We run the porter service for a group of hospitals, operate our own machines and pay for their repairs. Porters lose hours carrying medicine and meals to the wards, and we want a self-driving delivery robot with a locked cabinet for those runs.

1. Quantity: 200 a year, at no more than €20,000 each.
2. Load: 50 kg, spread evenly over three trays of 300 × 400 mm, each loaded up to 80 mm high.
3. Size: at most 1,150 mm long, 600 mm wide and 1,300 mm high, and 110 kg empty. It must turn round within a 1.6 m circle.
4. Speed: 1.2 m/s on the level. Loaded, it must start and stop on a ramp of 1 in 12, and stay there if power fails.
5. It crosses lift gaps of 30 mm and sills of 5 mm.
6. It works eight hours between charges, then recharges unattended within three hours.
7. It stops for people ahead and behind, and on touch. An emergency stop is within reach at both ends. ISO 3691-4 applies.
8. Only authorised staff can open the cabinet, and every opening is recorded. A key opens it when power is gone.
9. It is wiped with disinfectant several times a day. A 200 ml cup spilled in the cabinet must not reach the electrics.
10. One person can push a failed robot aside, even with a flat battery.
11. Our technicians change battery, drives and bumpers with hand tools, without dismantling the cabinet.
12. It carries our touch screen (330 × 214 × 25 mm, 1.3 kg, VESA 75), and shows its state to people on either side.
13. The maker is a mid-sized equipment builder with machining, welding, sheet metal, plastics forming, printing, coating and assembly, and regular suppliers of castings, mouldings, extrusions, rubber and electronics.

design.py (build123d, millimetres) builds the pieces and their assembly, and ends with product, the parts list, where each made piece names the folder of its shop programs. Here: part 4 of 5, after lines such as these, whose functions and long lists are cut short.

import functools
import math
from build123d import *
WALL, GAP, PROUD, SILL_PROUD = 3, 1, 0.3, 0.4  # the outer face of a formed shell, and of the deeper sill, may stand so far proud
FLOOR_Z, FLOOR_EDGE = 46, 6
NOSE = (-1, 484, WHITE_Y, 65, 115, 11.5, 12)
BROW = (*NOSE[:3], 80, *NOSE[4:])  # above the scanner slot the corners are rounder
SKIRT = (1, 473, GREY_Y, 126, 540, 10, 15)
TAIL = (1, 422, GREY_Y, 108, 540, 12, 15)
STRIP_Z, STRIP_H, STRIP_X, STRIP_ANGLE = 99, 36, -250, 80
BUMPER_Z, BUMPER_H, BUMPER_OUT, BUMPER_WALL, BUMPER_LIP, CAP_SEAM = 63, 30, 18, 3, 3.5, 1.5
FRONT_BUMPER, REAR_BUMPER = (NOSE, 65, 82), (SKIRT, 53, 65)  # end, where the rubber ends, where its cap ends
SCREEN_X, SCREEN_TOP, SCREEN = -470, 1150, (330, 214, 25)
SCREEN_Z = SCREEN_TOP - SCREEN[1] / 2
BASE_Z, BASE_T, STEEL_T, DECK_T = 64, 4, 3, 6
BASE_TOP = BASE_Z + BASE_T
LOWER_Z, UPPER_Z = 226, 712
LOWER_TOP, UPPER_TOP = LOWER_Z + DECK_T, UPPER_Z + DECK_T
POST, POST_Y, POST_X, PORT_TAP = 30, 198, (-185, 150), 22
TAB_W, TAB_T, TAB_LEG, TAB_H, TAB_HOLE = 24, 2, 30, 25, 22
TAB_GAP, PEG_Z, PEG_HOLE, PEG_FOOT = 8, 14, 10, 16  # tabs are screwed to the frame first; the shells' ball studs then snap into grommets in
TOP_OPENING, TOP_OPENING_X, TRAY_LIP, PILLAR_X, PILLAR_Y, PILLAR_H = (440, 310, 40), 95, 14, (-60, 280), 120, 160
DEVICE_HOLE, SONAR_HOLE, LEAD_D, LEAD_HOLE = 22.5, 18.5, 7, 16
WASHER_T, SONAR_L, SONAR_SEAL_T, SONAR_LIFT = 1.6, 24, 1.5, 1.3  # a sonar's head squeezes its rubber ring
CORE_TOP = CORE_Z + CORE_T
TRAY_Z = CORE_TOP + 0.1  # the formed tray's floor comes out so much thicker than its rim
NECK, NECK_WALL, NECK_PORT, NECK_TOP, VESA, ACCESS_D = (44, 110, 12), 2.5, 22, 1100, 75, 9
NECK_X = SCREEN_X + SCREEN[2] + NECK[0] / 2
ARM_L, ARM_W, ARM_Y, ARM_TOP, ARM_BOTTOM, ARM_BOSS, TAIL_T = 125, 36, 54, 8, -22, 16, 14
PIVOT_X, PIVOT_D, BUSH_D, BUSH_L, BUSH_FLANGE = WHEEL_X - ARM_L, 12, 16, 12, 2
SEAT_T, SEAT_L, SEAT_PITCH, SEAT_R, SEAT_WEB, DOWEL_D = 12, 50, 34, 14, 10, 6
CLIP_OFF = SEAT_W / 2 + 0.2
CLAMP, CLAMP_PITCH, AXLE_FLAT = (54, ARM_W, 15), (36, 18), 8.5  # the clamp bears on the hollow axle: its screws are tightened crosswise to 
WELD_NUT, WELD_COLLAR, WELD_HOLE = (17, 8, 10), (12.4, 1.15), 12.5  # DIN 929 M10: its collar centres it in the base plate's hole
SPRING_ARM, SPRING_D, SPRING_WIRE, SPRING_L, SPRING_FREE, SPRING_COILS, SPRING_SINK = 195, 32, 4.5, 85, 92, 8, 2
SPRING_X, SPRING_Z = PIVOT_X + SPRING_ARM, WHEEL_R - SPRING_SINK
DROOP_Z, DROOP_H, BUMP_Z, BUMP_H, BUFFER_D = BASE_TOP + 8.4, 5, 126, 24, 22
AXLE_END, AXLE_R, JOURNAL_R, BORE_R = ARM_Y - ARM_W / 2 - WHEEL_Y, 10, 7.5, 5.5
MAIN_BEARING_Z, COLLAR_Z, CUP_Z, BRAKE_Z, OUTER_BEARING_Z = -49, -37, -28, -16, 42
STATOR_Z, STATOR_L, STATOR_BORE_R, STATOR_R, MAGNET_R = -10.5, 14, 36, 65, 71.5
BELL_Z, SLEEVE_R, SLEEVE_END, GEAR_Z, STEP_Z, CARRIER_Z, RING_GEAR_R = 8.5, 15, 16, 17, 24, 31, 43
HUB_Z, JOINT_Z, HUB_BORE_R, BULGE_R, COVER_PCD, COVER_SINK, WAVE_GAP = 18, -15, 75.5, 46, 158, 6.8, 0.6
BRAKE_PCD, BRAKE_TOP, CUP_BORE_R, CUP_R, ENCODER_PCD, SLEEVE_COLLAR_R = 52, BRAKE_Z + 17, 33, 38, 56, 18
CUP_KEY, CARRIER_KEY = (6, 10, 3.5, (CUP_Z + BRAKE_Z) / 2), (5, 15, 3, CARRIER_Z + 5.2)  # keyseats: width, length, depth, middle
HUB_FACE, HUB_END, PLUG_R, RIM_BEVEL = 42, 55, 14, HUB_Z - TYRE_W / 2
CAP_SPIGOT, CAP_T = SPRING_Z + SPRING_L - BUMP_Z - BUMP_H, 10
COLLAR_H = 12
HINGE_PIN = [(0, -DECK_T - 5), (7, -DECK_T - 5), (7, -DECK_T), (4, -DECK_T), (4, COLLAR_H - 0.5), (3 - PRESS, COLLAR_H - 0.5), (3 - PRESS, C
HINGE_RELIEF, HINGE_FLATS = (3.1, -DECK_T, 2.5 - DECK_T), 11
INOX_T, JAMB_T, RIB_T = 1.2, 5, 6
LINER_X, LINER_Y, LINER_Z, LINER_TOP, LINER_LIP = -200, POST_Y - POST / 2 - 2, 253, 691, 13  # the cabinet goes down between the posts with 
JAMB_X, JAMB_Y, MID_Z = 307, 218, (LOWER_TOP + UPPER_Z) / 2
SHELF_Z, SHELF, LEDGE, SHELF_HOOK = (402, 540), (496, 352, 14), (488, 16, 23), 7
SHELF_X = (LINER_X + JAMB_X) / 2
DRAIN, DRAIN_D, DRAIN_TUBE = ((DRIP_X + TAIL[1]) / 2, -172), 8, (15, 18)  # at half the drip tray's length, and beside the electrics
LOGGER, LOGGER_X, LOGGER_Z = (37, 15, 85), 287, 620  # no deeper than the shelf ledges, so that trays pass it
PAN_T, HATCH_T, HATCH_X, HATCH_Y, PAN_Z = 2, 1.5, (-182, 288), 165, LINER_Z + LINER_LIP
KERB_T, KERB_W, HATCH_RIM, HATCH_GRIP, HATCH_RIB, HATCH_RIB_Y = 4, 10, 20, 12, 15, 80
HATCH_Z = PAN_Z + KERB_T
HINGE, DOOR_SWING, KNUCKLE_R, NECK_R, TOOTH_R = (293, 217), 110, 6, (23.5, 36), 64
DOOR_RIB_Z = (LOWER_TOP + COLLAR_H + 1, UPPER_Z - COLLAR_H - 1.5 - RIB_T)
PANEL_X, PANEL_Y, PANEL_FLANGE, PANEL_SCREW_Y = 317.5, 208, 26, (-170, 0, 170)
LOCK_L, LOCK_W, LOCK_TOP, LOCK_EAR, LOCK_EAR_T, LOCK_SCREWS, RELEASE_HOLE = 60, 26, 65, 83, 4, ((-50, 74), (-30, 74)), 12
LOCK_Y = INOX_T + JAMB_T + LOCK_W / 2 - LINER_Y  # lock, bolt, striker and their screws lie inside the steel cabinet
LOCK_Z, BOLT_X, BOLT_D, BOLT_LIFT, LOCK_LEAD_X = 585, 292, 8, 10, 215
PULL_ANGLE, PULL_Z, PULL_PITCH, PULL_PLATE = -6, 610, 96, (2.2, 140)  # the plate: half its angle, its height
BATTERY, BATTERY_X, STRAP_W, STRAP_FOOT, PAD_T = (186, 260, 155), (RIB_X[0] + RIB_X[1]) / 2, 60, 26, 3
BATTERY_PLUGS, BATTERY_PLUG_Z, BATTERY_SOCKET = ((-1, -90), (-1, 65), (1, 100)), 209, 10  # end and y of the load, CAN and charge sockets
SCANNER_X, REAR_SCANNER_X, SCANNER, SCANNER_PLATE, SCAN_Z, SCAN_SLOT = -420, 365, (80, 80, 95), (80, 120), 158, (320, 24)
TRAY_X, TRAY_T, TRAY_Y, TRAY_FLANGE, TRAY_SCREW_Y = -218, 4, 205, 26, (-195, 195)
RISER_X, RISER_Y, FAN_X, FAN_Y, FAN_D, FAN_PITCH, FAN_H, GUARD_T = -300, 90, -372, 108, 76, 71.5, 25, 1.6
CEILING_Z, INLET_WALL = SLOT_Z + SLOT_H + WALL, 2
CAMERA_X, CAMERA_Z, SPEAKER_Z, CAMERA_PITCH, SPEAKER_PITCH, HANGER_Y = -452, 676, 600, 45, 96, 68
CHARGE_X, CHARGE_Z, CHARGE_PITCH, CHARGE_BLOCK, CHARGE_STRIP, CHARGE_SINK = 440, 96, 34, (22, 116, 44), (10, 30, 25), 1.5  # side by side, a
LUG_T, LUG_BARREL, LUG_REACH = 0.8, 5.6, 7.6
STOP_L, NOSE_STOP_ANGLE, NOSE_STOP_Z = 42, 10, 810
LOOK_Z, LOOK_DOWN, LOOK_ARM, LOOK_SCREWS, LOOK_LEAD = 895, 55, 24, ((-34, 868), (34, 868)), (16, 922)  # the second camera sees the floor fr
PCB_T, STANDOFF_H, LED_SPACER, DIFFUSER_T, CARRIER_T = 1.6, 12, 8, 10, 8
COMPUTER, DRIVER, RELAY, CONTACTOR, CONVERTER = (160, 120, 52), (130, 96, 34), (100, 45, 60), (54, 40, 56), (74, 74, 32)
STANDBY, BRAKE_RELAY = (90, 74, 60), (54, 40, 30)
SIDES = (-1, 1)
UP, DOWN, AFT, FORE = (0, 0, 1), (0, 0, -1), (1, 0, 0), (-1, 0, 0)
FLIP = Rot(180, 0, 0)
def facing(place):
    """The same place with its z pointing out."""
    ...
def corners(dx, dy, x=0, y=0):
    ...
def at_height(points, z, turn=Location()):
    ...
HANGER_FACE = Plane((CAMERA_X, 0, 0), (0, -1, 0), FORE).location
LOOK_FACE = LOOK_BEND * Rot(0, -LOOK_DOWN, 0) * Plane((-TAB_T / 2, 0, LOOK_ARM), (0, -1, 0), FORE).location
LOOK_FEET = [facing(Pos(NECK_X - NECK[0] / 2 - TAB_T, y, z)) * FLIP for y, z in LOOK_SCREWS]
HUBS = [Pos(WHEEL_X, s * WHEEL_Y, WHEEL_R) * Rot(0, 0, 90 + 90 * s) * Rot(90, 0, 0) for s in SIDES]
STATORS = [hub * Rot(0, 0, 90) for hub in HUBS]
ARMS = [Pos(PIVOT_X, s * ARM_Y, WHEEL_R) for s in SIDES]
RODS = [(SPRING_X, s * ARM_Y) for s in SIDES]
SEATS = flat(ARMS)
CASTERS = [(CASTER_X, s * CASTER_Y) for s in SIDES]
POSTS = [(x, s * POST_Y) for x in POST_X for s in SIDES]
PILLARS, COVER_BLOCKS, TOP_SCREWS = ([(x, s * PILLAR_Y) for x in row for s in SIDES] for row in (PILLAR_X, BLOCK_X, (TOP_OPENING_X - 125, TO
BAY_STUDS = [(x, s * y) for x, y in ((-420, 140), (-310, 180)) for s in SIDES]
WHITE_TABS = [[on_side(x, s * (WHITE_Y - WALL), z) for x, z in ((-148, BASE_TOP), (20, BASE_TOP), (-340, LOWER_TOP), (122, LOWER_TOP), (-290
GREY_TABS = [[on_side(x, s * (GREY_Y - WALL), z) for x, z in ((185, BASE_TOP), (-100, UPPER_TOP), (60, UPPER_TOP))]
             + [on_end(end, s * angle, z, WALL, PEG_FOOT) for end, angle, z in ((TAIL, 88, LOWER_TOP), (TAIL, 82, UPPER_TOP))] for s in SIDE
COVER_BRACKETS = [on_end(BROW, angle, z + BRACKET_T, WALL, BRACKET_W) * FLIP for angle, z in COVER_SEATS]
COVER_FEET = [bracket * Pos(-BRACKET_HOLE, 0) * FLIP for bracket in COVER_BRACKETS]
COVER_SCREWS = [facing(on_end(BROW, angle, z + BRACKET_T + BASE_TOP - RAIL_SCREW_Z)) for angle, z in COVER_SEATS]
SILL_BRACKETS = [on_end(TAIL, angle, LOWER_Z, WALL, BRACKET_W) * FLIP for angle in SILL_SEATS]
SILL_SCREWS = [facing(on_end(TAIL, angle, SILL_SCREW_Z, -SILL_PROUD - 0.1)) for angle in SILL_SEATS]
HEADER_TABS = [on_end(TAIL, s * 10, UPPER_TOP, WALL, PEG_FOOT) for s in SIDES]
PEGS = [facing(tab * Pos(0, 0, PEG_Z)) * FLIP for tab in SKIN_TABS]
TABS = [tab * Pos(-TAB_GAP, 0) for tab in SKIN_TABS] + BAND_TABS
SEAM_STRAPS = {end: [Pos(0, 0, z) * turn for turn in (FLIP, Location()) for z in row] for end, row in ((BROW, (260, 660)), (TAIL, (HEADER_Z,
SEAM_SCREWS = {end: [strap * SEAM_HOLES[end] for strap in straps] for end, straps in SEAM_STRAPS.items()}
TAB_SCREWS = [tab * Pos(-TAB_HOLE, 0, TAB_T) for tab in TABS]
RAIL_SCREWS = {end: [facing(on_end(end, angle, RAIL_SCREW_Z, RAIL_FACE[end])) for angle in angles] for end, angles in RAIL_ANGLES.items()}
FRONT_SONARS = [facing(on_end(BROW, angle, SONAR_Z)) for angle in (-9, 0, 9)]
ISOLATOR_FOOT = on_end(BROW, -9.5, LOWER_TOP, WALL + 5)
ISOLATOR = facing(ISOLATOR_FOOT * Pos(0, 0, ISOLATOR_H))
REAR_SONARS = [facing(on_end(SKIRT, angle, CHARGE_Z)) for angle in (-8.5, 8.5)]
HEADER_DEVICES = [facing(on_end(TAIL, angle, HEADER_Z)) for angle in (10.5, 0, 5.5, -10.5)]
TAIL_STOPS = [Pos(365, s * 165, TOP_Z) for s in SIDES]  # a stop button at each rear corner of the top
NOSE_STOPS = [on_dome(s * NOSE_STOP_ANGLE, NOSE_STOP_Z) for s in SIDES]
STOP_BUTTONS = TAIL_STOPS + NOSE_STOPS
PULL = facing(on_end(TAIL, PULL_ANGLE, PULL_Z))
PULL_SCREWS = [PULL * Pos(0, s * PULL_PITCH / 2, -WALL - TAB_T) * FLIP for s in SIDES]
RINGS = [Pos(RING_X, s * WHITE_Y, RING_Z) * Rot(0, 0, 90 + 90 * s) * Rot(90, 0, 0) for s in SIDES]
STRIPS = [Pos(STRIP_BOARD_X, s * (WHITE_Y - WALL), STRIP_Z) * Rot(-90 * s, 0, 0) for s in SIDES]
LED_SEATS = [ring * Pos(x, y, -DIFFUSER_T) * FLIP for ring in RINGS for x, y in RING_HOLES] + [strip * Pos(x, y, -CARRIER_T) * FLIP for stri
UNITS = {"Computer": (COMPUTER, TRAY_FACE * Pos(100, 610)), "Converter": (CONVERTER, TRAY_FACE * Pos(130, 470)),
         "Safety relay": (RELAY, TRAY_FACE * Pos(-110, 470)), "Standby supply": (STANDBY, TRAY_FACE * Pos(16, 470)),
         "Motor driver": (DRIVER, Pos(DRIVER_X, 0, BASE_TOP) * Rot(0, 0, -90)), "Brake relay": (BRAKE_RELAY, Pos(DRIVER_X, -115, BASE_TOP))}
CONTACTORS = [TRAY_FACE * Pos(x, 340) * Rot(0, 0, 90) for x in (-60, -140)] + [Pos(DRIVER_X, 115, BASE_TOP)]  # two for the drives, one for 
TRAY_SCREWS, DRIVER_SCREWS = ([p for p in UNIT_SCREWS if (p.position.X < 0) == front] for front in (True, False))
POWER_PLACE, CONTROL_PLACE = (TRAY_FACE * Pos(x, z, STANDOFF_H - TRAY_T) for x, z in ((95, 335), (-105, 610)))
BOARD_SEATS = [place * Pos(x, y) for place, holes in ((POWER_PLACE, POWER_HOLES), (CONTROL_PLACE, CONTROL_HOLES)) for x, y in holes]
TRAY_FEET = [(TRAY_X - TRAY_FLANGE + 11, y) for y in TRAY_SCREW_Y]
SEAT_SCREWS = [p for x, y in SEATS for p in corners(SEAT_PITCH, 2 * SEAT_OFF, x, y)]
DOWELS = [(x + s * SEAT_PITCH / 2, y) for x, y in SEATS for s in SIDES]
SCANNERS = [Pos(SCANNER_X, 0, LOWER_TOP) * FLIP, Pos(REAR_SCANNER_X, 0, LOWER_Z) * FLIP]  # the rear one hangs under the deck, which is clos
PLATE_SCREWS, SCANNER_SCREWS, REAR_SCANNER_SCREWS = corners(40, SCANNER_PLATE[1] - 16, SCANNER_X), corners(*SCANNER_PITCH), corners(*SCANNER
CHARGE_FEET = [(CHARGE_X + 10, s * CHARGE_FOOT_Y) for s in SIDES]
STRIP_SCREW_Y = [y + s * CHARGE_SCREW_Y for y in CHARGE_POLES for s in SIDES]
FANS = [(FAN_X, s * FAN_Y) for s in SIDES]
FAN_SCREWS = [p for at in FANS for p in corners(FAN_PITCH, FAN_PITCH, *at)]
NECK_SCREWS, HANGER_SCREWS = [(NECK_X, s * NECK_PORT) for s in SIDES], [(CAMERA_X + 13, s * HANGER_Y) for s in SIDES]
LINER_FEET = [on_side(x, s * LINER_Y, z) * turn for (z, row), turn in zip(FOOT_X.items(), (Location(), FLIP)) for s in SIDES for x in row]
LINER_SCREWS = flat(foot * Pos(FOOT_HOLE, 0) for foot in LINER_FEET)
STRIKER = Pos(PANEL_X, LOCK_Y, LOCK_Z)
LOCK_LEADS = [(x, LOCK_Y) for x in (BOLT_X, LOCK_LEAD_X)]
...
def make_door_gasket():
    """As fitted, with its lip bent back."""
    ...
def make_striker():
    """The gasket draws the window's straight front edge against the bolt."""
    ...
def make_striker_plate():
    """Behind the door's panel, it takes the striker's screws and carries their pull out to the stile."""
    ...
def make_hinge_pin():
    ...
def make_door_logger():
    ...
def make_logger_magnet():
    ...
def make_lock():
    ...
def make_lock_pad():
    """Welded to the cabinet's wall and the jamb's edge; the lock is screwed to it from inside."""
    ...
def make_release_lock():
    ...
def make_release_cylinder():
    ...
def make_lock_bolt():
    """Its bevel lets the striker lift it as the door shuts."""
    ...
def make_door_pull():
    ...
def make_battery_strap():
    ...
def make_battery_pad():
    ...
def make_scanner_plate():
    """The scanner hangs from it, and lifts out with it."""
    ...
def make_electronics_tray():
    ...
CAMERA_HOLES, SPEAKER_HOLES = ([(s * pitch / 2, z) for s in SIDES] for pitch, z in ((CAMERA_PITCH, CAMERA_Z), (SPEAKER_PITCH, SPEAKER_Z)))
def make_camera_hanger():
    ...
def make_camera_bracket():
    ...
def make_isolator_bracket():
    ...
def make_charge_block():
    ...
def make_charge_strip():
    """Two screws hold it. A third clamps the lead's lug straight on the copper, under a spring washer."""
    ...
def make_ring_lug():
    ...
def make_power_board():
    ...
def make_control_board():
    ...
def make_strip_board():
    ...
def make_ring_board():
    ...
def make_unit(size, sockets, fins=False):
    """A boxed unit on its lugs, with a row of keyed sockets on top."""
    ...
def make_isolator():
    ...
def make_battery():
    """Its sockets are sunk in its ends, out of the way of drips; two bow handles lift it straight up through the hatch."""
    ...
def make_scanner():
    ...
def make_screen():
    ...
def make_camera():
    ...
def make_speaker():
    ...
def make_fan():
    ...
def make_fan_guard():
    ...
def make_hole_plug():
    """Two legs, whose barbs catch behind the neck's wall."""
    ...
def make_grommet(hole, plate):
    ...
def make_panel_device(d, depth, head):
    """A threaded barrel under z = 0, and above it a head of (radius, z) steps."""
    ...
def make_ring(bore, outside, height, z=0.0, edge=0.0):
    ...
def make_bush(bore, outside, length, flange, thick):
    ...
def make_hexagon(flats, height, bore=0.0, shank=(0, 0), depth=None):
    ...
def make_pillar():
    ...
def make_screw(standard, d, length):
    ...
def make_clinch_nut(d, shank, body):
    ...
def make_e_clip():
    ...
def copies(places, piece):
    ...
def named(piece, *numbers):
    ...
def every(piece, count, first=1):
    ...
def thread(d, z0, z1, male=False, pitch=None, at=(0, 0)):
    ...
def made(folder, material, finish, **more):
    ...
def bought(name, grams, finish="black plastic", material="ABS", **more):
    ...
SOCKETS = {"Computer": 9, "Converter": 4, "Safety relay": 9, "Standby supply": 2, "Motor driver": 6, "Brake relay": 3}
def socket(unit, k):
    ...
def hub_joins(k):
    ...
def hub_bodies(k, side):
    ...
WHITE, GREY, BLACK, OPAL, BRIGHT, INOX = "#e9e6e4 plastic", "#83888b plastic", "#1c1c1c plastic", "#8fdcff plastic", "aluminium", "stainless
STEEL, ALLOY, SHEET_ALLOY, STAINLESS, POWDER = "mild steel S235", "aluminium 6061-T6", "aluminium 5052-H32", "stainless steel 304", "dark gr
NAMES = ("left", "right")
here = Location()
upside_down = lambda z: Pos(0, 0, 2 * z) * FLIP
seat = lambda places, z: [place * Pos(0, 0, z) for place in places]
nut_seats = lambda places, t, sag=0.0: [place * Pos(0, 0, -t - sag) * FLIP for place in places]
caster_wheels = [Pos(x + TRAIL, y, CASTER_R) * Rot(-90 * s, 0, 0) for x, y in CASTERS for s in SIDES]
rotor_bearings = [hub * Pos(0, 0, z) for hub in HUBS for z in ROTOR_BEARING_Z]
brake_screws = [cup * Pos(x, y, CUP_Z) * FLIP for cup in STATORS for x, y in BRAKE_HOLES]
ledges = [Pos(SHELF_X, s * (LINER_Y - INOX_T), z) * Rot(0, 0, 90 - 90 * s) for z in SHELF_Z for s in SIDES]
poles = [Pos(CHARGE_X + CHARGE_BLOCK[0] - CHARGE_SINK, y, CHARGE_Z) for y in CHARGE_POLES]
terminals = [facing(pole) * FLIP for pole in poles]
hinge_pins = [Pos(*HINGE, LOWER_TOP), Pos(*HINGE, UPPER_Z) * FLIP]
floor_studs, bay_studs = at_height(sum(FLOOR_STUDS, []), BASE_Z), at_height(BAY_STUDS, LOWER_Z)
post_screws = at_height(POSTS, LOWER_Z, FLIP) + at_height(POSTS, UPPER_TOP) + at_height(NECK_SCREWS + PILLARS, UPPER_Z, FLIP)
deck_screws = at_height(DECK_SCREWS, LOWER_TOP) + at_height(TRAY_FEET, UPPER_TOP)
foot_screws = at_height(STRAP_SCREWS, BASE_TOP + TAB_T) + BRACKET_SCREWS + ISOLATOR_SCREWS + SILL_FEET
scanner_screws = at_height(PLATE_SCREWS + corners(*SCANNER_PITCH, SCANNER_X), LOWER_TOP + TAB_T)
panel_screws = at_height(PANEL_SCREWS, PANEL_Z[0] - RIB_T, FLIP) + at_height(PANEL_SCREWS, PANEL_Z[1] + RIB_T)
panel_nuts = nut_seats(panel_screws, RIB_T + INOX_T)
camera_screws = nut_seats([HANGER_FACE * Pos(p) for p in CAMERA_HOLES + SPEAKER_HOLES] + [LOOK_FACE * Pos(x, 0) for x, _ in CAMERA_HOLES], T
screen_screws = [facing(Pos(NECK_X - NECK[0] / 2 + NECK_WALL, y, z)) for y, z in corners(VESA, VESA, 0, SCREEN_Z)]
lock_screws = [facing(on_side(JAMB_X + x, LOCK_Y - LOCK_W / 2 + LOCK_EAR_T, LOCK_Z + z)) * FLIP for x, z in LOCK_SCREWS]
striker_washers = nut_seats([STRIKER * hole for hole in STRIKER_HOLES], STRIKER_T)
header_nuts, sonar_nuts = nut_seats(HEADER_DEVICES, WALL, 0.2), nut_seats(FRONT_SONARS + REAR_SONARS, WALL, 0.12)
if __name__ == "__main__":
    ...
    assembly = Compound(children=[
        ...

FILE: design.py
        *copies(at_height(CASTERS, 0), make_grip_ring()),  # Grip ring
        *copies(at_height(CASTERS, 0), make_caster_body()),  # Caster body
        *copies(caster_wheels, make_caster_wheel()),  # Caster wheel
        *copies(caster_wheels, make_caster_ring()),  # Caster ring
        *copies(at_height(SEATS, BASE_TOP), make_pivot_seat()),  # Pivot seat
        *copies(at_height(DOWELS, BASE_Z - 1), make_ring(0, DOWEL_D, 12, edge=0.6)),  # Dowel
        *copies(at_height(SEAT_SCREWS, BASE_Z, FLIP), make_screw("ISO4762", 6, 16)),  # Seat screw
        *copies([arm * Rot(90, 0, 0) for arm in ARMS], make_pivot_pin()),  # Pivot pin
        *copies([arm * Rot(-90 * s, 0, 0) * Pos(0, 0, CLIP_OFF + 0.02) * Rot(0, 0, 90 * s) for arm in ARMS for s in SIDES], make_e_clip()),  # Pivot clip
        *copies(ARMS, make_swing_arm()),  # Swing arm
        *copies([arm * Rot(-90 * s, 0, 0) * Pos(0, 0, ARM_W / 2) for arm in ARMS for s in SIDES], make_bush(PIVOT_D + 0.04, BUSH_D, BUSH_L, 22, BUSH_FLANGE)),  # Pivot bush
        *copies([arm * Pos(ARM_L, 0, AXLE_FLAT) for arm in ARMS], make_axle_clamp()),  # Axle clamp
        *copies([arm * Pos(x, y, AXLE_FLAT + CLAMP[2]) for arm in ARMS for x, y in CLAMP_HOLES], make_screw("ISO4762", 8, 30)),  # Clamp screw
        *copies(at_height(RODS, SPRING_Z + SPRING_L + CAP_T), make_hexagon(16, 6.4, shank=(10, 140))),  # Spring rod
        *copies(at_height(RODS, BASE_TOP), make_hexagon(16, 8.4, 10)),  # Rod nut
        *copies(at_height(RODS, DROOP_Z), make_ring(10.5, BUFFER_D, DROOP_H)),  # Droop stop
        *copies(at_height(RODS, SPRING_Z), make_spring()),  # Spring
        *copies(at_height(RODS, BUMP_Z), make_ring(10.5, BUFFER_D, BUMP_H)),  # Bump stop
        *copies(at_height(RODS, SPRING_Z + SPRING_L), make_spring_cap()),  # Spring cap
        *copies(at_height(RODS, BASE_Z, FLIP), make_hexagon(*WELD_NUT, shank=WELD_COLLAR)),  # Weld nut
        *copies(HUBS, make_axle()),  # Axle
        *copies([hub * key_plane(AXLE_R, CUP_KEY).location for hub in HUBS], make_cup_key()),  # Cup key
        *copies([hub * key_plane(JOURNAL_R, CARRIER_KEY).location for hub in HUBS], make_carrier_key()),  # Carrier key
        *copies(STATORS, make_stator_cup()),  # Stator cup
        *copies(HUBS, make_stator()),  # Stator
        *copies(STATORS, make_brake()),  # Brake
        *copies(brake_screws, make_screw("ISO7380", 4, 20)),  # Brake screw
        *copies(HUBS, make_brake_hub()),  # Brake hub
        *copies(STATORS, make_encoder()),  # Encoder
        *copies([cup * screw for cup in STATORS for screw in at_height(ENCODER_HOLES, BRAKE_TOP + PCB_T)], make_screw("ISO7380", 3, 6)),  # Encoder screw
        *copies(STATORS, make_lead_duct()),  # Lead duct
        *copies(HUBS, make_lead_sleeve()),  # Lead sleeve
        *copies([cup * screw for cup in STATORS for screw in at_height(DUCT_HOLES, CUP_Z - TAB_T, FLIP)], make_screw("ISO7380", 3, 8)),  # Duct screw
        *copies(HUBS, make_ring(2 * SLEEVE_COLLAR_R + 0.04, 52, 2, BELL_Z - 2)),  # Encoder ring
        *copies(HUBS, make_rotor_sleeve()),  # Rotor sleeve
        *copies(HUBS, make_rotor_bell()),  # Rotor bell
        *copies(HUBS, make_ring(2 * STATOR_R + 1.2, 2 * MAGNET_R, STATOR_L, STATOR_Z, 0.4)),  # Magnet ring
        *copies(rotor_bearings, make_ring(15, 17.9, 5, edge=0.3)),  # Rotor bearing inner
        *copies(rotor_bearings, make_ring(18.4, 24, 5, edge=0.3)),  # Rotor bearing outer
        *copies(HUBS, make_rotor_spacer()),  # Rotor spacer
        *copies(HUBS, make_bearing_spacer()),  # Bearing spacer
        *copies(HUBS, make_sun_gear()),  # Sun gear
        *copies(HUBS, make_planet_carrier()),  # Planet carrier
        *copies(HUBS, make_ring_gear()),  # Ring gear
        *copies([hub * screw for hub in HUBS for screw in at_height(GEAR_HOLES, HUB_FACE)], make_screw("ISO7380", 3, 16)),  # Gear screw
        *copies(seat(HUBS, OUTER_BEARING_Z), make_ring(15, 20.4, 9, edge=0.3)),  # Outer bearing inner
        *copies(seat(HUBS, OUTER_BEARING_Z), make_ring(21, 32, 9, edge=0.3)),  # Outer bearing outer
        *copies(seat(HUBS, MAIN_BEARING_Z), make_ring(20, 27, 12, edge=0.3)),  # Main bearing inner
        *copies(seat(HUBS, MAIN_BEARING_Z), make_ring(27.6, 42, 12, edge=0.3)),  # Main bearing outer
        *copies(HUBS, make_ring(20, 35, 4, -54, 0.5)),  # Shaft seal
        *copies(HUBS, make_ring(0, 2 * PLUG_R, 3, HUB_END - 3, 0.4)),  # Hub plug
        *copies(HUBS, make_hub()),  # Hub
        *copies(HUBS, make_hub_cover()),  # Hub cover
        *copies([hub * screw for hub in HUBS for screw in at_height(RIM_HOLES, -HUB_Z, FLIP)], make_screw("ISO10642", 3, 10)),  # Rim screw
        *copies(seat(HUBS, OUTER_BEARING_Z), make_ring(15.3, 20, WAVE_GAP + 0.2, -WAVE_GAP - 0.2)),  # Wave washer
        *copies(HUBS, make_tyre()),  # Tyre
        Pos(BATTERY_X, 0, BASE_TOP) * make_battery(),  # Battery-1
        Pos(BATTERY_X, 0, BASE_TOP + BATTERY[2] - 1) * make_battery_pad(),  # Battery pad-1
        Pos(BATTERY_X, 0, BASE_TOP) * make_battery_strap(),  # Battery strap-1
        UNITS["Motor driver"][1] * make_unit(DRIVER, SOCKETS["Motor driver"]),  # Motor driver-1
        UNITS["Brake relay"][1] * make_unit(BRAKE_RELAY, SOCKETS["Brake relay"]),  # Brake relay-1
        UNITS["Standby supply"][1] * make_unit(STANDBY, SOCKETS["Standby supply"]),  # Standby supply-1
        Pos(SCANNER_X, 0, LOWER_TOP) * make_scanner_plate(),  # Scanner plate-1
        *copies(SCANNERS, make_scanner()),  # Laser scanner
        Pos(CHARGE_X, 0, BASE_TOP) * make_charge_block(),  # Charge block-1
        *copies(poles, make_charge_strip()),  # Charge strip
        *copies([facing(Pos(CHARGE_X, y, CHARGE_Z)) * FLIP for y in STRIP_SCREW_Y], make_screw("ISO4762", 3, 25)),  # Strip screw
        *copies(terminals, make_ring_lug()),  # Ring lug
        *copies(seat(terminals, LUG_T), make_ring(4.3, 9, 0.5)),  # Terminal washer
        *copies(seat(terminals, LUG_T + 0.5), make_screw("ISO4762", 4, 6)),  # Terminal screw
        *copies(at_height(CHARGE_FEET, BASE_Z, FLIP), make_screw("ISO4762", 5, 16)),  # Block screw
        here * make_lower_deck(),  # Lower deck-1
        here * make_upper_deck(),  # Upper deck-1
        *copies(at_height(POSTS, LOWER_TOP), make_post()),  # Post
        *copies(post_screws, make_screw("ISO4762", 8, 25)),  # Post screw
        *copies(deck_screws, make_screw("ISO7380", 5, 12)),  # Deck screw
        *copies(at_height(TRAY_FEET, LOWER_TOP + TRAY_T), make_screw("ISO7380", 5, 10)),  # Tray screw
        *copies(foot_screws, make_screw("ISO7380", 4, 8)),  # Foot screw
        *copies(TRAY_SCREWS + DRIVER_SCREWS, make_screw("ISO7380", 4, 8)),  # Unit screw
        *copies(scanner_screws, make_screw("ISO7380", 4, 8)),  # Scanner screw
        *copies(at_height(REAR_SCANNER_SCREWS, LOWER_TOP), make_screw("ISO4762", 4, 12)),  # Rear scanner screw
        here * make_electronics_tray(),  # Electronics tray-1
        *copies(at_height(TRAY_FEET, UPPER_Z - TRAY_T, FLIP), make_clinch_nut(5, 6.4, 8.7)),  # Tray nut
        *copies(seat(BOARD_SEATS, -STANDOFF_H), make_ring(3, 4.2, STANDOFF_H)),  # Standoff
        *copies(seat(BOARD_SEATS, PCB_T), make_screw("ISO7380", 3, 8)),  # Board screw
        POWER_PLACE * make_power_board(),  # Power board-1
        CONTROL_PLACE * make_control_board(),  # Control board-1
        UNITS["Computer"][1] * make_unit(COMPUTER, SOCKETS["Computer"], fins=True),  # Computer-1
        UNITS["Converter"][1] * make_unit(CONVERTER, SOCKETS["Converter"], fins=True),  # Converter-1
        UNITS["Safety relay"][1] * make_unit(RELAY, SOCKETS["Safety relay"]),  # Safety relay-1
        ISOLATOR * make_isolator(),  # Isolator-1
        ISOLATOR_FOOT * make_isolator_bracket(),  # Isolator bracket-1
        *copies(CONTACTORS, make_unit(CONTACTOR, 3)),  # Contactor
        *copies(at_height(FANS, LOWER_TOP), make_fan()),  # Fan
        *copies(at_height(FANS, LOWER_TOP + FAN_H), make_fan_guard()),  # Fan guard
        *copies(at_height(FANS, CEILING_Z), make_inlet_duct()),  # Inlet duct
        *copies(at_height(FAN_SCREWS, LOWER_TOP + FAN_H + GUARD_T), make_screw("ISO4762", 4, 35)),  # Fan screw
        here * make_camera_hanger(),  # Camera hanger-1
        *copies(at_height(HANGER_SCREWS, UPPER_Z - TAB_T, FLIP), make_clinch_nut(4, 5.4, 7.9)),  # Hanger nut
        *copies(at_height(HANGER_SCREWS, UPPER_TOP), make_screw("ISO7380", 4, 12)),  # Hanger screw
        *copies(at_height(BAY_STUDS, LOWER_TOP), make_screw("ISO7380", 4, 12)),  # Boss screw
        *copies([HANGER_FACE * Pos(0, CAMERA_Z), LOOK_FACE], make_camera()),  # Depth camera
        here * make_camera_bracket(),  # Camera bracket-1
        facing(Pos(NECK_X - NECK[0] / 2, 0, LOOK_LEAD[1])) * make_grommet(LOOK_LEAD[0], NECK_WALL),  # Neck grommet-1
        HANGER_FACE * Pos(0, SPEAKER_Z) * make_speaker(),  # Speaker-1
        *copies(camera_screws + LOOK_FEET, make_screw("ISO7380", 3, 6)),  # Camera screw
        *copies([upside_down(MID_Z), here], make_liner_side()),  # Liner side
        here * make_liner_back(),  # Liner back-1
        Pos(0, 0, LINER_TOP - LINER_LIP) * FLIP * make_liner_pan(),  # Liner pan-1
        *copies(at_height(LOCK_LEADS, LINER_TOP - LINER_LIP), make_grommet(LEAD_HOLE, INOX_T)),  # Lock grommet
        Pos(LINER_X, 0, MID_Z) * make_insulation(),  # Insulation-1
        Pos(0, 0, PAN_Z) * make_floor_pan(),  # Floor pan-1
        Pos(0, 0, PAN_Z) * make_hatch_kerb(),  # Hatch kerb-1
        Pos(SHELF_X, 0, HATCH_Z) * make_hatch(),  # Hatch-1
        *copies([Pos(SHELF_X, s * (SHELF[1] + HATCH_T) / 2, HATCH_Z) for s in SIDES], make_hatch_side()),  # Hatch side
        *copies([Pos(sum(HATCH_X) / 2, s * HATCH_RIB_Y, HATCH_Z) * Rot(0, 0, 90 - 90 * s) for s in SIDES], make_hatch_rib()),  # Hatch rib
        *copies(ledges, make_shelf_ledge()),  # Shelf ledge
        *copies([Pos(SHELF_X, 0, z) for z in SHELF_Z], make_shelf()),  # Shelf
        here * make_jamb(),  # Jamb-1
        here * make_drip_tray(),  # Drip tray-1
        Pos(*DRAIN, FLOOR_Z - 4) * make_ring(*DRAIN_TUBE, LOWER_TOP - FLOOR_Z + 4),  # Drain tube-1
        *copies(LINER_FEET, make_liner_foot()),  # Liner foot
        *copies(at_height(LINER_SCREWS[:4], LOWER_TOP + PAN_T) + at_height(LINER_SCREWS[4:], UPPER_TOP), make_screw("ISO7380", 5, 12)),  # Liner screw
        *copies(at_height(LINER_SCREWS[4:], UPPER_Z - PAN_T, FLIP), make_clinch_nut(5, 6.4, 8.7)),  # Liner nut
        Pos(JAMB_X, INOX_T - LINER_Y, LOCK_Z) * make_lock_pad(),  # Lock pad-1
        HEADER_DEVICES[3] * make_release_lock(),  # Release lock-1
        HEADER_DEVICES[3] * make_release_cylinder(),  # Release cylinder-1
        Pos(JAMB_X, LOCK_Y, LOCK_Z) * make_lock(),  # Lock-1
        Pos(BOLT_X, LOCK_Y, LOCK_Z - 4) * make_lock_bolt(),  # Lock bolt-1
        Pos(LOGGER_X, LINER_Y - INOX_T, LOGGER_Z) * make_door_logger(),  # Door logger-1
        Pos(PANEL_X, LINER_Y - INOX_T - LOGGER[1] / 2, LOGGER_Z) * make_logger_magnet(),  # Logger magnet-1
        *copies(lock_screws, make_screw("ISO7380", 4, 8)),  # Lock screw
        *copies(PULL_SCREWS, make_screw("ISO7380", 4, 12)),  # Pull screw
        *copies(hinge_pins, make_hinge_pin()),  # Hinge pin
        *copies(hinge_pins, make_hexagon(13, COLLAR_H, 8)),  # Hinge nut
        *copies([Pos(0, 0, z) for z in DOOR_RIB_Z], make_door_rib()),  # Door rib
        *copies([Pos(*HINGE, DOOR_RIB_Z[0]) * FLIP, Pos(*HINGE, DOOR_RIB_Z[1] + RIB_T)], make_bush(6.06, 8, RIB_T, 12, 1)),  # Hinge bush
        here * make_door_panel(),  # Door panel-1
        *copies(panel_screws, make_screw("ISO7380", 4, 10)),  # Panel screw
        *copies(panel_nuts, make_clinch_nut(4, 5.4, 7.9)),  # Panel nut
        *copies(TAB_SCREWS, make_screw("ISO7380", 4, 8)),  # Tab screw
        STRIKER * make_striker(),  # Striker-1
        STRIKER * make_striker_plate(),  # Striker plate-1
        *copies(striker_washers, make_ring(4.3, 9, 0.8)),  # Striker washer
        *copies(seat(striker_washers, 0.8), make_screw("ISO7380", 4, 10)),  # Striker screw

        facing(Pos(PANEL_X, 0, MID_Z)) * make_door_gasket(),  # Door gasket-1
        here * make_door_skin(),  # Door skin-1
        here * make_pull_plate(),  # Pull plate-1
        PULL * make_door_pull(),  # Door pull-1
        here * make_front_floor(),  # Front floor-1
        here * make_middle_floor(),  # Middle floor-1
        here * make_rear_floor(),  # Rear floor-1
        *copies(floor_studs, make_floor_boss()),  # Floor boss
        *copies(bay_studs, make_bay_boss()),  # Bay boss
        *copies(bay_studs, make_ring(4, 5, 8, -8)),  # Insert
        here * make_scanner_bay(),  # Scanner bay-1
        here * make_nose_band(),  # Nose band-1
        here * make_front_shell(),  # Front shell-1
        *copies(COVER_BRACKETS, make_bracket()),  # Cover bracket
        *copies(SILL_BRACKETS, make_sill_bracket()),  # Sill bracket
        *copies(COVER_FEET, make_screw("ISO7380", 4, 10)),  # Bracket screw
        *copies(COVER_SCREWS + SILL_SCREWS, make_screw("ISO7380", 4, 8)),  # Cover screw
        *copies(SEAM_SCREWS[BROW] + SEAM_SCREWS[TAIL], make_screw("ISO10642", 3, 8)),  # Seam screw
        here * make_white_side_left(),  # White side left-1
        here * make_white_side_right(),  # White side right-1
        here * make_grey_side_left(),  # Grey side left-1
        here * make_grey_side_right(),  # Grey side right-1
        here * make_rear_sill(),  # Rear sill-1
        here * make_rear_bay(),  # Rear bay-1
        here * make_rear_header(),  # Rear header-1
        *copies(TABS, make_panel_tab()),  # Panel tab
        *copies(seat(PEGS, TAB_GAP), make_grommet(PEG_HOLE, TAB_T)),  # Tab grommet
        *copies(PEGS, make_ball_stud()),  # Ball stud
        *copies(SEAM_STRAPS[BROW], make_nose_strap()),  # Nose strap
        *copies(SEAM_STRAPS[TAIL], make_tail_strap()),  # Tail strap
        *copies(RINGS, make_light_ring()),  # Light ring
        *copies(RINGS, make_disc()),  # Disc
        *copies(seat(RINGS, -DIFFUSER_T - LED_SPACER - PCB_T), make_ring_board()),  # Ring board
        *copies([here, upside_down(STRIP_Z)], make_strip_lens()),  # Strip lens
        *copies(STRIPS, make_strip_window()),  # Strip window
        *copies(seat(STRIPS, -CARRIER_T - LED_SPACER - PCB_T), make_strip_board()),  # Strip board
        *copies(LED_SEATS, make_ring(3.2, 6, LED_SPACER)),  # LED spacer
        *copies(seat(LED_SEATS, LED_SPACER + PCB_T), make_screw("ISO7380", 3, 16)),  # LED screw
        here * make_front_rail(),  # Front rail-1
        here * make_rear_rail(),  # Rear rail-1
        *copies(RAIL_SCREWS[NOSE] + RAIL_SCREWS[SKIRT], make_screw("ISO10642", 4, 12)),  # Rail screw
        here * tape_switch(*FRONT_BUMPER),  # Front switch-1
        here * tape_switch(*REAR_BUMPER),  # Rear switch-1
        here * make_handle_switch(),  # Handle switch-1
        here * make_front_bumper(),  # Front bumper-1
        here * make_rear_bumper(),  # Rear bumper-1
        *copies([here, upside_down(BUMPER_Z)], make_front_cap()),  # Front cap
        *copies([here, upside_down(BUMPER_Z)], make_rear_cap()),  # Rear cap
        *copies(seat(FRONT_SONARS + REAR_SONARS, SONAR_LIFT), make_panel_device(18, SONAR_L, [(12, 0), (12, 2)])),  # Sonar
        *copies(seat(FRONT_SONARS + REAR_SONARS, SONAR_LIFT - SONAR_SEAL_T), make_ring(18, 24, SONAR_SEAL_T)),  # Sonar seal
        *copies(sonar_nuts, make_hexagon(24, 4, 18)),  # Sonar nut
        HEADER_DEVICES[0] * make_panel_device(22, 36, [(14.5, 0), (14.5, 8), (6, 8), (6, 12)]),  # Key switch-1
        HEADER_DEVICES[1] * make_panel_device(22, 36, [(22, 0), (22, 7), (19, 10)]),  # Badge reader-1
        HEADER_DEVICES[2] * make_panel_device(22, 36, [(14.5, 0), (14.5, 6), (11, 6), (11, 9)]),  # Reset button-1
        *copies(STOP_BUTTONS, make_panel_device(22, STOP_L, [(15, 0), (15, 10), (10, 10), (10, 18), (20, 18), (20, 26), (14, 31)])),  # Stop button
        *copies(header_nuts + nut_seats(TAIL_STOPS, WALL) + nut_seats(NOSE_STOPS, WALL, 0.35) + nut_seats([ISOLATOR], TAB_T), make_hexagon(27, 5, 22)),  # Button nut
        here * make_top_cover(),  # Top cover-1
        here * make_top_soffit(),  # Top soffit-1
        here * make_top_cheek_left(),  # Top cheek left-1
        here * make_top_cheek_right(),  # Top cheek right-1
        here * make_grip_liner(),  # Grip liner-1
        here * make_handle_core(),  # Handle core-1
        *copies(at_height(COVER_BLOCKS, CORE_TOP), make_cover_block()),  # Cover block
        *copies(at_height(PILLARS, CORE_TOP), make_screw("ISO10642", 8, 30)),  # Core screw
        *copies(at_height(PILLARS, UPPER_TOP), make_pillar()),  # Pillar
        *copies(at_height(TOP_SCREWS, TRAY_Z + WALL), make_ring(5.3, 14, WASHER_T)),  # Tray washer
        *copies(ANTENNAS, make_ring(0, 56, 14, edge=3)),  # Antenna
        Pos(TOP_OPENING_X, 0, 0) * make_top_tray(),  # Top tray-1
        *copies(at_height(TOP_SCREWS, TRAY_Z + WALL + WASHER_T), make_screw("ISO7380", 5, 16)),  # Top screw
        *copies(at_height(NECK_SCREWS, NECK_TOP + TAB_T), make_screw("ISO7380", 8, 16)),  # Neck screw
        Pos(NECK_X, 0, UPPER_TOP) * make_screen_neck(),  # Screen neck-1
        Pos(NECK_X, 0, UPPER_Z) * make_grommet(20, DECK_T),  # Grommet-1
        Pos(BOLT_X, LOCK_Y, UPPER_Z) * make_grommet(RELEASE_HOLE, DECK_T),  # Release grommet-1
        Pos(NECK_X, 0, NECK_TOP) * make_neck_cap(),  # Neck cap-1
        Plane((SCREEN_X + SCREEN[2], 0, SCREEN_Z), (0, -1, 0), FORE).location * make_screen(),  # Screen-1
        *copies(screen_screws, make_screw("ISO4762", 4, 10)),  # Screen screw
        *copies(seat(screen_screws, NECK[0] - NECK_WALL), make_hole_plug()),  # Neck plug
    ])

    caster, motor, gears = "twin-wheel caster 54 mm, ball-bearing swivel, grip-ring stem 11 x 22, 75 kg", "frameless outer-rotor brushless motor 24 V 170 W, 2 N m at 800 rpm, with Hall sensors", "planetary reducer set 6:1, module 0.6, sun 40, four stepped planets 48/22, ring 110, 86 mm, 35 N m"
    brake, encoder, lock = "spring-applied brake 24 V 8 W 3 N m", "magnetic ring encoder 1024 lines 5 V", "solenoid cabinet lock 12 V 18 W, 15 N, sprung bolt of 10 mm stroke, with door sensor and cable release"
    release = "key-operated Bowden cable release for a 22 mm hole, 10 mm in a quarter turn, sprung back, steel sheath with swaged ends"
    logger = "door-opening logger with clock, magnet contact and its own lithium cell, IP65, self-adhesive"
    barrel = lambda d, depth: [thread(d, 0, -depth, True, 1)]
    tab_owners = [name for name, tabs in (("White side left", WHITE_TABS[0]), ("White side right", WHITE_TABS[1]), ("Grey side left", GREY_TABS[0]), ("Grey side right", GREY_TABS[1]),
                                          ("Rear header", HEADER_TABS)) for _ in tabs]
    pegs = lambda name: [k + 1 for k, owner in enumerate(tab_owners) if owner == name]
    band_tabs = every("Panel tab", 2, len(PEGS) + 1)
    feet = lambda n: every("Liner foot", 2, 2 * n - 1) + every("Liner foot", 2, 2 * n + 3)
    floors = ("Front floor", "Middle floor", "Rear floor")
    units = len(TRAY_SCREWS)
    battery_plugs = [Vector(BATTERY_X + end * (BATTERY[0] / 2 - BATTERY_SOCKET), y, BATTERY_PLUG_Z) for end, y in BATTERY_PLUGS]
    inner_end = lambda place, depth: (place * Pos(0, 0, -depth)).position
    behind = lambda place, depth, lead=25: [inner_end(place, depth + lead), inner_end(place, depth)]
    isolator = [inner_end(ISOLATOR, 48) + (0, 0, z) for z in (-5, 5)]
    driver_supply, minus = socket("Motor driver", 1) - (0, 3.5, 0), Vector(0, 7, 0)
    brake_out, brake_key, brake_in = socket("Motor driver", 4), socket("Brake relay", 1), socket("Brake relay", 2)
    minus_lug, pilot_lug, plus_lug = (behind(lug * Pos(0, -LUG_REACH), -12, -32)[::-1] for lug in terminals)
    sonar_ends = [behind(place, SONAR_L - SONAR_LIFT, 30) for place in FRONT_SONARS]

    product = {
        "name": "Saite hospital delivery robot",
        "yearly": 200,
        "pieces": {
            "Base plate": made("base_plate", STEEL, POWDER), "Side beam": made("side_beam", STEEL, POWDER), "Cross rib": made("cross_rib", STEEL, POWDER),
            "Caster rib": made("caster_rib", STEEL, POWDER), "Caster socket": made("caster_socket", STEEL, POWDER),
            "Bumper bracket": made("bracket", STEEL, "zinc steel"), "Cover bracket": made("bracket", STEEL, "zinc steel"), "Sill bracket": made("sill_bracket", STEEL, "zinc steel"),
            "Pivot seat": made("pivot_seat", ALLOY, BRIGHT), "Pivot pin": made("pivot_pin", "steel C45", "steel"), "Swing arm": made("swing_arm", ALLOY, BRIGHT),
            "Axle clamp": made("axle_clamp", STEEL, "zinc steel"), "Spring": made("spring", "spring steel", "blackened steel"), "Spring cap": made("spring_cap", ALLOY, BRIGHT),
            "Axle": made("axle", "alloy steel 42CrMo4", "steel"), "Stator cup": made("stator_cup", ALLOY, BRIGHT), "Rotor sleeve": made("rotor_sleeve", "steel C45", "steel"),
            "Rotor bell": made("rotor_bell", ALLOY, BRIGHT), "Rotor spacer": made("rotor_spacer", "free-cutting steel 11SMnPb30", "steel"),
            "Bearing spacer": made("bearing_spacer", "free-cutting steel 11SMnPb30", "steel"), "Lead duct": made("lead_duct", "PA12", BLACK),
            "Hub": made("hub", ALLOY, "#1c1c1c paint"), "Hub cover": made("hub_cover", ALLOY, "#1c1c1c paint"), "Tyre": made("tyre", "rubber NR", "black rubber"),
            "Battery pad": made("battery_pad", "foam", "black foam"), "Battery strap": made("battery_strap", STEEL, "zinc steel"), "Scanner plate": made("scanner_plate", STEEL, "zinc steel"),
            "Charge block": made("charge_block", "acetal (POM)", BLACK), "Charge strip": made("charge_strip", "copper", "nickel"),
            "Lower deck": made("lower_deck", ALLOY, BRIGHT), "Upper deck": made("upper_deck", ALLOY, BRIGHT), "Post": made("post", "aluminium 6063-T6", BRIGHT),
            "Electronics tray": made("electronics_tray", SHEET_ALLOY, BRIGHT), "Camera hanger": made("camera_hanger", SHEET_ALLOY, BRIGHT),
            "Power board": made("power_board", "FR4", "green plastic"), "Control board": made("control_board", "FR4", "green plastic"),
            "Ring board": made("ring_board", "FR4", "white plastic"), "Strip board": made("strip_board", "FR4", "white plastic"),
            "Liner side": made("liner_side", STAINLESS, INOX), "Liner back": made("liner_back", STAINLESS, INOX), "Floor pan": made("floor_pan", STAINLESS, INOX), "Hatch": made("hatch", STAINLESS, INOX),
            "Hatch side": made("hatch_side", STAINLESS, INOX), "Hatch rib": made("hatch_rib", STAINLESS, INOX), "Hatch kerb": made("hatch_kerb", "rubber EPDM", "black rubber"),
            "Liner foot": made("liner_foot", STAINLESS, INOX), "Lock pad": made("lock_pad", STAINLESS, INOX), "Striker plate": made("striker_plate", STAINLESS, INOX),
            "Drip tray": made("drip_tray", "ABS", GREY), "Inlet duct": made("inlet_duct", "ABS", BLACK), "Insulation": made("insulation", "foam", "black foam"),
            "Liner pan": made("liner_pan", STAINLESS, INOX), "Shelf ledge": made("shelf_ledge", STAINLESS, INOX), "Shelf": made("shelf", STAINLESS, INOX),
            "Jamb": made("jamb", STAINLESS, INOX), "Hinge pin": made("hinge_pin", "stainless steel 303", INOX, threads=[thread(8, HINGE_RELIEF[2], HINGE_PIN[4][1], True)]),
            "Door rib": made("door_rib", "aluminium 7075-T6", BRIGHT), "Door panel": made("door_panel", STAINLESS, INOX), "Striker": made("striker", STAINLESS, INOX),
            "Door skin": made("door_skin", "ABS", GREY), "Pull plate": made("pull_plate", SHEET_ALLOY, BRIGHT),
            "Front floor": made("front_floor", "ABS", WHITE), "Middle floor": made("middle_floor", "ABS", WHITE), "Rear floor": made("rear_floor", "ABS", GREY),
            "Floor boss": made("floor_boss", "ABS", WHITE), "Bay boss": made("bay_boss", "ABS", WHITE), "Scanner bay": made("scanner_bay", "ABS", WHITE),
            "Nose band": made("nose_band", "ABS", WHITE), "Front shell": made("front_shell", "ABS", WHITE),
            "White side left": made("white_side_left", "ABS", WHITE), "White side right": made("white_side_right", "ABS", WHITE),
            "Grey side left": made("grey_side_left", "ABS", GREY), "Grey side right": made("grey_side_right", "ABS", GREY),
            "Rear sill": made("rear_sill", "ABS", GREY), "Rear bay": made("rear_bay", "PA12", BLACK), "Rear header": made("rear_header", "ABS", GREY), "Panel tab": made("panel_tab", SHEET_ALLOY, BRIGHT),
            "Nose strap": made("nose_strap", STEEL, "zinc steel"), "Tail strap": made("tail_strap", STEEL, "zinc steel"),
            "Isolator bracket": made("isolator_bracket", STEEL, "zinc steel"), "Camera bracket": made("camera_bracket", SHEET_ALLOY, "white paint"),
            "Light ring": made("light_ring", "acrylic", OPAL), "Disc": made("disc", "acrylic", "#2a2a2a plastic"), "Strip lens": made("strip_lens", "acrylic", OPAL), "Strip window": made("strip_window", "acrylic", "clear"),
            "Front rail": made("front_rail", "aluminium 6063-T6", BRIGHT), "Rear rail": made("rear_rail", "aluminium 6063-T6", BRIGHT),
            "Front bumper": made("front_bumper", "rubber EPDM", "black rubber"), "Rear bumper": made("rear_bumper", "rubber EPDM", "black rubber"),
            "Front cap": made("front_cap", "PA12", BLACK), "Rear cap": made("rear_cap", "PA12", BLACK),
            "Top cover": made("top_cover", "ABS", WHITE), "Top soffit": made("top_soffit", "ABS", WHITE), "Top tray": made("top_tray", "ABS", GREY),
            "Top cheek left": made("top_cheek_left", "PA12", WHITE), "Top cheek right": made("top_cheek_right", "PA12", WHITE), "Grip liner": made("grip_liner", "PA12", WHITE),
            "Handle core": made("handle_core", ALLOY, BRIGHT), "Cover block": made("cover_block", "ABS", WHITE),
            "Screen neck": made("screen_neck", "aluminium 6063-T6", "white paint"), "Neck cap": made("neck_cap", SHEET_ALLOY, "white paint"),
            "Caster stem": bought(caster, 30, "zinc steel", "steel"), "Grip ring": bought(caster, 0.3, "steel", "spring steel", flexible=True), "Caster body": bought(caster, 70, WHITE, "zinc"),
            "Caster wheel": bought(caster, 28, BLACK, "PA6"), "Caster ring": bought(caster, 2, "chrome", "steel"),
            "Stator": bought(motor, 850, "copper", "steel"), "Magnet ring": bought(motor, 240, "blackened steel", "steel"),
            "Sun gear": bought(gears, 35, "steel", "steel"), "Planet carrier": bought(gears, 300, "steel", "steel"),
            "Ring gear": bought(gears, 130, "steel", "steel", threads=[thread(3, CARRIER_Z, STEP_Z, at=p) for p in GEAR_HOLES]),
            "Brake": bought(brake, 240, "blackened steel", "steel", threads=[thread(4, BRAKE_Z, BRAKE_Z + 11, at=p) for p in BRAKE_HOLES] + [thread(3, BRAKE_TOP, BRAKE_TOP - 5.5, at=p) for p in ENCODER_HOLES]),
            "Brake hub": bought(brake, 30, "steel", "steel"), "Rim screw": {"bought": "ISO10642 M3x10", "finish": "blackened steel"},
            "Wave washer": bought("wave spring washer 15.3 x 20 x 0.3, 1.5 high when free, 150 N as fitted", 0.3, "blackened steel", "spring steel", flexible=True),
            "Encoder": bought(encoder, 12, "green plastic", "FR4"), "Encoder ring": bought(encoder, 8, "blackened steel", "steel"),
            **{f"{bearing} bearing {ring}": {"bought": f"BEARING {size}"} for bearing, size in (("Rotor", 6802), ("Outer", 6002), ("Main", 6004)) for ring in ("inner", "outer")},
            "Shaft seal": bought("radial shaft seal 20 x 35 x 4, NBR", 5, "black rubber", "rubber NBR"), "Hub plug": bought("sealing cap 28 x 3, NBR on steel", 5, "black rubber", "rubber NBR"),
            "Cup key": bought("parallel key DIN 6885 A 6 x 6 x 10", 3, "steel", "steel"), "Carrier key": bought("parallel key DIN 6885 B 5 x 5 x 10", 2, "steel", "steel"),
            "Pivot bush": bought("flanged sintered bronze bush 12 x 16 x 14", 10, "bronze", "sintered bronze"), "Hinge bush": bought("flanged plain bush 6 x 8 x 7", 1, "grey plastic", "acetal (POM)"),
            "Droop stop": bought("rubber buffer ring 22 x 10.5 x 5", 2, "black rubber", "rubber NR"), "Bump stop": bought("rubber buffer ring 22 x 10.5 x 24", 8, "black rubber", "rubber NR"),
            "Battery": bought("LiFePO4 battery pack 25.6 V 50 Ah 50 A, IP65, with fuse, protection board, thermistor, CAN and a fused 25 A charge port", 10500, "#2456a6 plastic"),
            "Motor driver": bought("two-channel servo driver 24 V, 2 x 10 A (25 A peak), CAN, separate logic supply, inrush limiter, safe stop and safe torque off inputs, encoder and brake outputs, IP54", 480, "black paint", "aluminium"),
            "Brake relay": bought("relay module, coil 24 V 0.5 W, two changeover contacts 5 A, IP54", 70, "grey plastic"),
            "Standby supply": bought("DC standby supply 24 V 2 A, 25 Wh, with charger, fuse, protection board and thermistor", 480, "grey plastic"),
            "Computer": bought("fanless navigation computer 24 V 30 W, with Wi-Fi and 4G", 1400, BRIGHT, "aluminium"), "Converter": bought("DC-DC converter 24 V to 12 V 8 A, three current-limited outlets", 300, BRIGHT, "aluminium"),
            "Safety relay": bought("programmable two-channel safety controller 24 V 4 W, with speed and direction monitor", 300, "yellow plastic"),
            "Contactor": bought("DC contactor 50 A, coil 24 V 2 W, with mirror contact", 190, "grey plastic"),
            "Isolator": bought("battery isolator switch for a 22 mm hole, 48 V 50 A", 70, "red plastic", threads=barrel(22, 48)), "Fan": bought("fan 80 x 25, 12 V 1.5 W", 80), "Fan guard": bought("wire finger guard, 80 mm", 14, "chrome", "steel"),
            "Laser scanner": bought("safety laser scanner 270 deg, switched fields, 24 V 6 W", 800, threads=[thread(4, 0, 9, at=p) for p in SCANNER_SCREWS]),
            "Depth camera": bought("USB depth camera 5 V 2 W", 75, "black paint", "aluminium", threads=[thread(3, 0, 6, at=(x, 0)) for x, _ in CAMERA_HOLES]),
            "Speaker": bought("boxed active speaker with amplifier, 12 V 5 W", 110, threads=[thread(3, 0, 6, at=(x, 0)) for x, _ in SPEAKER_HOLES]),
            "Screen": bought("13.3 inch touch screen 12 V 10 W, VESA 75", 1300, threads=[thread(4, 0, 9, at=p) for p in corners(VESA, VESA)]),
            "Sonar": bought("ultrasonic sensor M18, 12 V 0.3 W, RS-485", 25, threads=barrel(18, SONAR_L)), "Sonar seal": bought("flat sealing ring 18 x 24 x 1.5, EPDM", 0.4, "black rubber", "rubber EPDM"),
            "Sonar nut": bought("panel nut M18 x 1", 2, material="PA6", threads=[thread(18, 0, 4, False, 1)]),
            "Stop button": bought("emergency stop button 22 mm, 40 mm head, 2 NC, 24 V 3 A", 55, "red plastic", threads=barrel(22, STOP_L)),
            "Key switch": bought("key switch 22 mm, run - brake release, two poles, 24 V 3 A", 50, "chrome", threads=barrel(22, 36)),
            "Reset button": bought("push button 22 mm, 24 V 3 A", 30, "blue plastic", threads=barrel(22, 36)), "Badge reader": bought("RFID reader for a 22 mm hole, 12 V 1 W", 45, threads=barrel(22, 36)),
            "Button nut": bought("panel nut M22 x 1", 3, material="PA6", threads=[thread(22, 0, 5, False, 1)]), "Antenna": bought("self-adhesive puck antenna, Wi-Fi and 4G", 40),
            "Front switch": bought("self-adhesive tape switch 14 x 4, four-wire, 24 V, front length", 45, "yellow rubber", "PVC"),
            "Rear switch": bought("self-adhesive tape switch 14 x 4, four-wire, 24 V, rear length", 38, "yellow rubber", "PVC"),
            "Handle switch": bought("self-adhesive tape switch 14 x 4, four-wire, 24 V, IP65, handle length", 45, "black rubber", "PVC"),
            "Drain tube": bought("rigid PVC tube 18 x 1.5, 190 long", 21, "grey plastic", "PVC"),
            "Door logger": bought(logger, 30), "Logger magnet": bought(logger, 5),
            "Lock": bought(lock, 260, "zinc steel", "steel"), "Lock bolt": bought(lock, 14, "steel", "steel"),
            "Release lock": bought(release, 70, "chrome", "zinc", threads=barrel(22, 36)), "Release cylinder": bought(release, 30, "chrome", "brass"),
            "Door gasket": bought("self-adhesive silicone lip seal 12 wide, 9 high when free, 5 N a metre as fitted, as a frame", 50, "black rubber", "silicone"),
            "Door pull": bought("bow handle 10 mm, 96 mm centres, M4", 80, INOX, STAINLESS, threads=[thread(4, 0, 10, at=(0, s * PULL_PITCH / 2)) for s in SIDES]),
            "Pillar": bought("hexagon standoff M8 x 160, 22 across flats, female-female", 175, BRIGHT, "aluminium", threads=[thread(8, 0, PORT_TAP), thread(8, PILLAR_H, PILLAR_H - PORT_TAP)]),
            "Tray washer": bought("bonded washer 5.3 x 14, stainless steel faced with EPDM", 1.5, INOX, STAINLESS),
            "Weld nut": bought("weld nut DIN 929 M10", 9, "steel", "steel", threads=[thread(10, -WELD_COLLAR[1], WELD_NUT[1], pitch=1.5)]),
            "Hinge nut": bought("hexagon spacer nut M8 x 12", 9, INOX, STAINLESS, threads=[thread(8, 0, COLLAR_H)]),
            "Saddle": bought("self-adhesive wire saddle 22 x 42", 3, "white plastic", "PA6"), "Neck plug": bought("snap-in plug for a 9 mm hole", 0.4, "white plastic", "PA6"),
            "Lead grommet": bought("grommet for a 16 mm hole in 4 mm plate", 2, "black rubber", "rubber EPDM"), "LED spacer": bought("nylon spacer 3.2 x 6 x 8", 0.2, "white plastic", "PA6"),
            "Grommet": bought("grommet for a 20 mm hole in 6 mm plate", 3, "black rubber", "rubber EPDM"), "Neck grommet": bought("grommet for a 16 mm hole in 2.5 mm plate", 2, "black rubber", "rubber EPDM"),
            "Release grommet": bought("grommet for a 12 mm hole in 6 mm plate", 1, "black rubber", "rubber EPDM"),
            "Floor grommet": bought("grommet for a 14 mm hole in 4 mm plate", 1.5, "black rubber", "rubber EPDM"), "Lock grommet": bought("grommet for a 16 mm hole in 1.2 mm plate", 1.5, "black rubber", "rubber EPDM"),
            "Bumper socket": bought("M5 cable socket, four poles, keyed, 60 V 1 A, IP67", 3, threads=[thread(5, 0, -5, pitch=0.5)]),
            "Plug clip": bought("open self-adhesive clip for a 6.5 mm connector", 1, "white plastic", "PA6"),
            "Bumper plug": bought("M5 cable plug, four poles, keyed, 60 V 1 A, IP67", 3, threads=[thread(5, 0, -4, True, 0.5)]),
            "Lead sleeve": bought("silicone-coated glass sleeving 9 x 0.3, 7 long", 0.1, "white rubber", "silicone"),
            "Tab grommet": bought("grommet for a 10 mm hole in 2 mm plate", 0.7, "black rubber", "rubber EPDM"), "Ball stud": bought("ball stud 5.6 mm on a 16 mm bonding foot", 0.7, "white plastic"),
            "Liner nut": bought("self-clinching nut M5 for stainless sheet, precipitation-hardened stainless steel", 0.7, INOX, "stainless steel", threads=[thread(5, 2, -0.9)]),
            "Panel nut": bought("self-clinching nut M4 for stainless sheet, precipitation-hardened stainless steel", 0.6, INOX, "stainless steel", threads=[thread(4, 2, -0.9)]),
            "Ring lug": bought("right-angled crimp ring terminal M4, for 4 mm2", 2, "nickel", "copper"),
            # Every screw that goes into metal has a threadlocking patch.
            **{name: {"bought": size} for name, size in {
                "Seat screw": "ISO4762 M6x16", "Clamp screw": "ISO4762 M8x30", "Post screw": "ISO4762 M8x25", "Strip screw": "ISO4762 M3x25", "Block screw": "ISO4762 M5x16",
                "Fan screw": "ISO4762 M4x35", "Screen screw": "ISO4762 M4x10", "Brake screw": "ISO7380 M4x20", "Deck screw": "ISO7380 M5x12", "Foot screw": "ISO7380 M4x8", "Liner screw": "ISO7380 M5x12",
                "Unit screw": "ISO7380 M4x8", "Tab screw": "ISO7380 M4x8", "Panel screw": "ISO7380 M4x10", "Board screw": "ISO7380 M3x8", "Boss screw": "ISO7380 M4x12", "Hanger screw": "ISO7380 M4x12",
                "Camera screw": "ISO7380 M3x6", "Gear screw": "ISO7380 M3x16", "Lock screw": "ISO7380 M4x8", "Pull screw": "ISO7380 M4x12", "Striker screw": "ISO7380 M4x10", "LED screw": "ISO7380 M3x16",
                "Top screw": "ISO7380 M5x16", "Neck screw": "ISO7380 M8x16", "Core screw": "ISO10642 M8x30", "Tray screw": "ISO7380 M5x10", "Bracket screw": "ISO7380 M4x10", "Cover screw": "ISO7380 M4x8",
                "Seam screw": "ISO10642 M3x8", "Rail screw": "ISO10642 M4x12", "Rear scanner screw": "ISO4762 M4x12", "Striker washer": "ISO7089 M4",
                "Spring rod": "ISO4017 M10x140", "Rod nut": "ISO4032 M10", "Pivot clip": "DIN6799 9", "Dowel": "ISO2338 6x12", "Standoff": "STANDOFF M3x12", "Insert": "INSERT M4x8",
                "Terminal screw": "ISO4762 M4x6", "Terminal washer": "DIN137 M4", "Encoder screw": "ISO7380 M3x6", "Duct screw": "ISO7380 M3x8", "Scanner screw": "ISO7380 M4x8",
                "Tray nut": "CLINCH M5", "Beam nut": "CLINCH M5", "Hanger nut": "CLINCH M4"}.items()},
        },
        "bodies": {
            "frame": ["Base plate-1"], **hub_bodies(0, "left"), **hub_bodies(1, "right"), "bolt": ["Lock bolt-1"], "door key": ["Release cylinder-1"],
            "door": ["Door skin-1", "Logger magnet-1", "Door panel-1", "Door gasket-1", "Striker-1", "Striker plate-1", "Door pull-1", "Pull plate-1", *every("Door rib", 2), *every("Hinge bush", 2),
                     *every("Panel screw", 6), *every("Panel nut", 6), *every("Striker screw", 2), *every("Striker washer", 2), *every("Pull screw", 2)],
        },
        "joins": [
            *[[name, "Base plate-1", "weld"] for name in every("Side beam", 2) + every("Cross rib", 3) + every("Caster rib", 2) + every("Caster socket", 2) + every("Weld nut", 2)],  # MIG
            *[[name, f"Side beam-{n}", how] for n in (1, 2) for names, how in ((named("Beam nut", *range(n, 9, 2)), "press"), (every("Saddle", 3, 3 * n - 2), "glue")) for name in names],
            *[[name, f"Liner side-{n}", "weld"] for n in (1, 2) for name in ["Liner back-1", "Floor pan-1", "Liner pan-1", *named("Shelf ledge", n, n + 2), *feet(n)]],  # spot welds; silicone fills the seams
            *[["Jamb-1", name, "weld"] for name in [*every("Liner side", 2), "Floor pan-1", "Liner pan-1", "Lock pad-1"]],  # TIG
            *[["Hatch-1", name, "weld"] for name in every("Hatch side", 2) + every("Hatch rib", 2)],  # TIG, watertight; the ribs are spot-welded
            ["Lock pad-1", "Liner side-1", "weld"], ["Striker plate-1", "Door panel-1", "weld"],  # TIG; spot welds
            ["Hatch kerb-1", "Floor pan-1", "glue"], ["Hatch-1", "Hatch kerb-1", "rests"], ["Drip tray-1", "Lower deck-1", "rests"], ["Insulation-1", "Liner back-1", "glue"],
            *[[name, "Door panel-1", "press"] for name in every("Panel nut", 6)], *[[f"Liner nut-{n}", f"Liner foot-{n + 4}", "press"] for n in range(1, 5)],
            *[[name, "Screen neck-1", "snap"] for name in every("Neck plug", 4)],
            *hub_joins(0), *hub_joins(1), *[[f"Dowel-{k + 1}", f"Pivot seat-{k // 2 + 1}", "press"] for k in range(4)],
            *[join for n, name in enumerate(tab_owners, 1) for join in (
                [f"Ball stud-{n}", f"{name}-1", "glue"], [f"Ball stud-{n}", f"Tab grommet-{n}", "snap"], [f"Tab grommet-{n}", f"Panel tab-{n}", "snap"])],
            *[[name, "Nose band-1", "glue"] for name in band_tabs],  # methacrylate adhesive
            *[[strap, f"{colour} side {side}-1", "glue"] for n, side in enumerate(NAMES, 1)
              for colour, straps in (("White", every("Nose strap", 2, 2 * n - 1)), ("Grey", named("Tail strap", n))) for strap in straps],
            *[join for n in range(1, 16) for join in (
                [f"Floor boss-{n}", f"{floors[(n - 1) // 5]}-1", "glue"], [f"Floor boss-{n}", f"Floor grommet-{n}", "snap"], [f"Floor grommet-{n}", "Base plate-1", "snap"])],
            *[join for n in (1, 2) for join in ([f"Grip ring-{n}", f"Caster socket-{n}", "snap"], [f"Bumper socket-{n}", f"Plug clip-{n}", "snap"], [f"Plug clip-{n}", "Base plate-1", "glue"])],
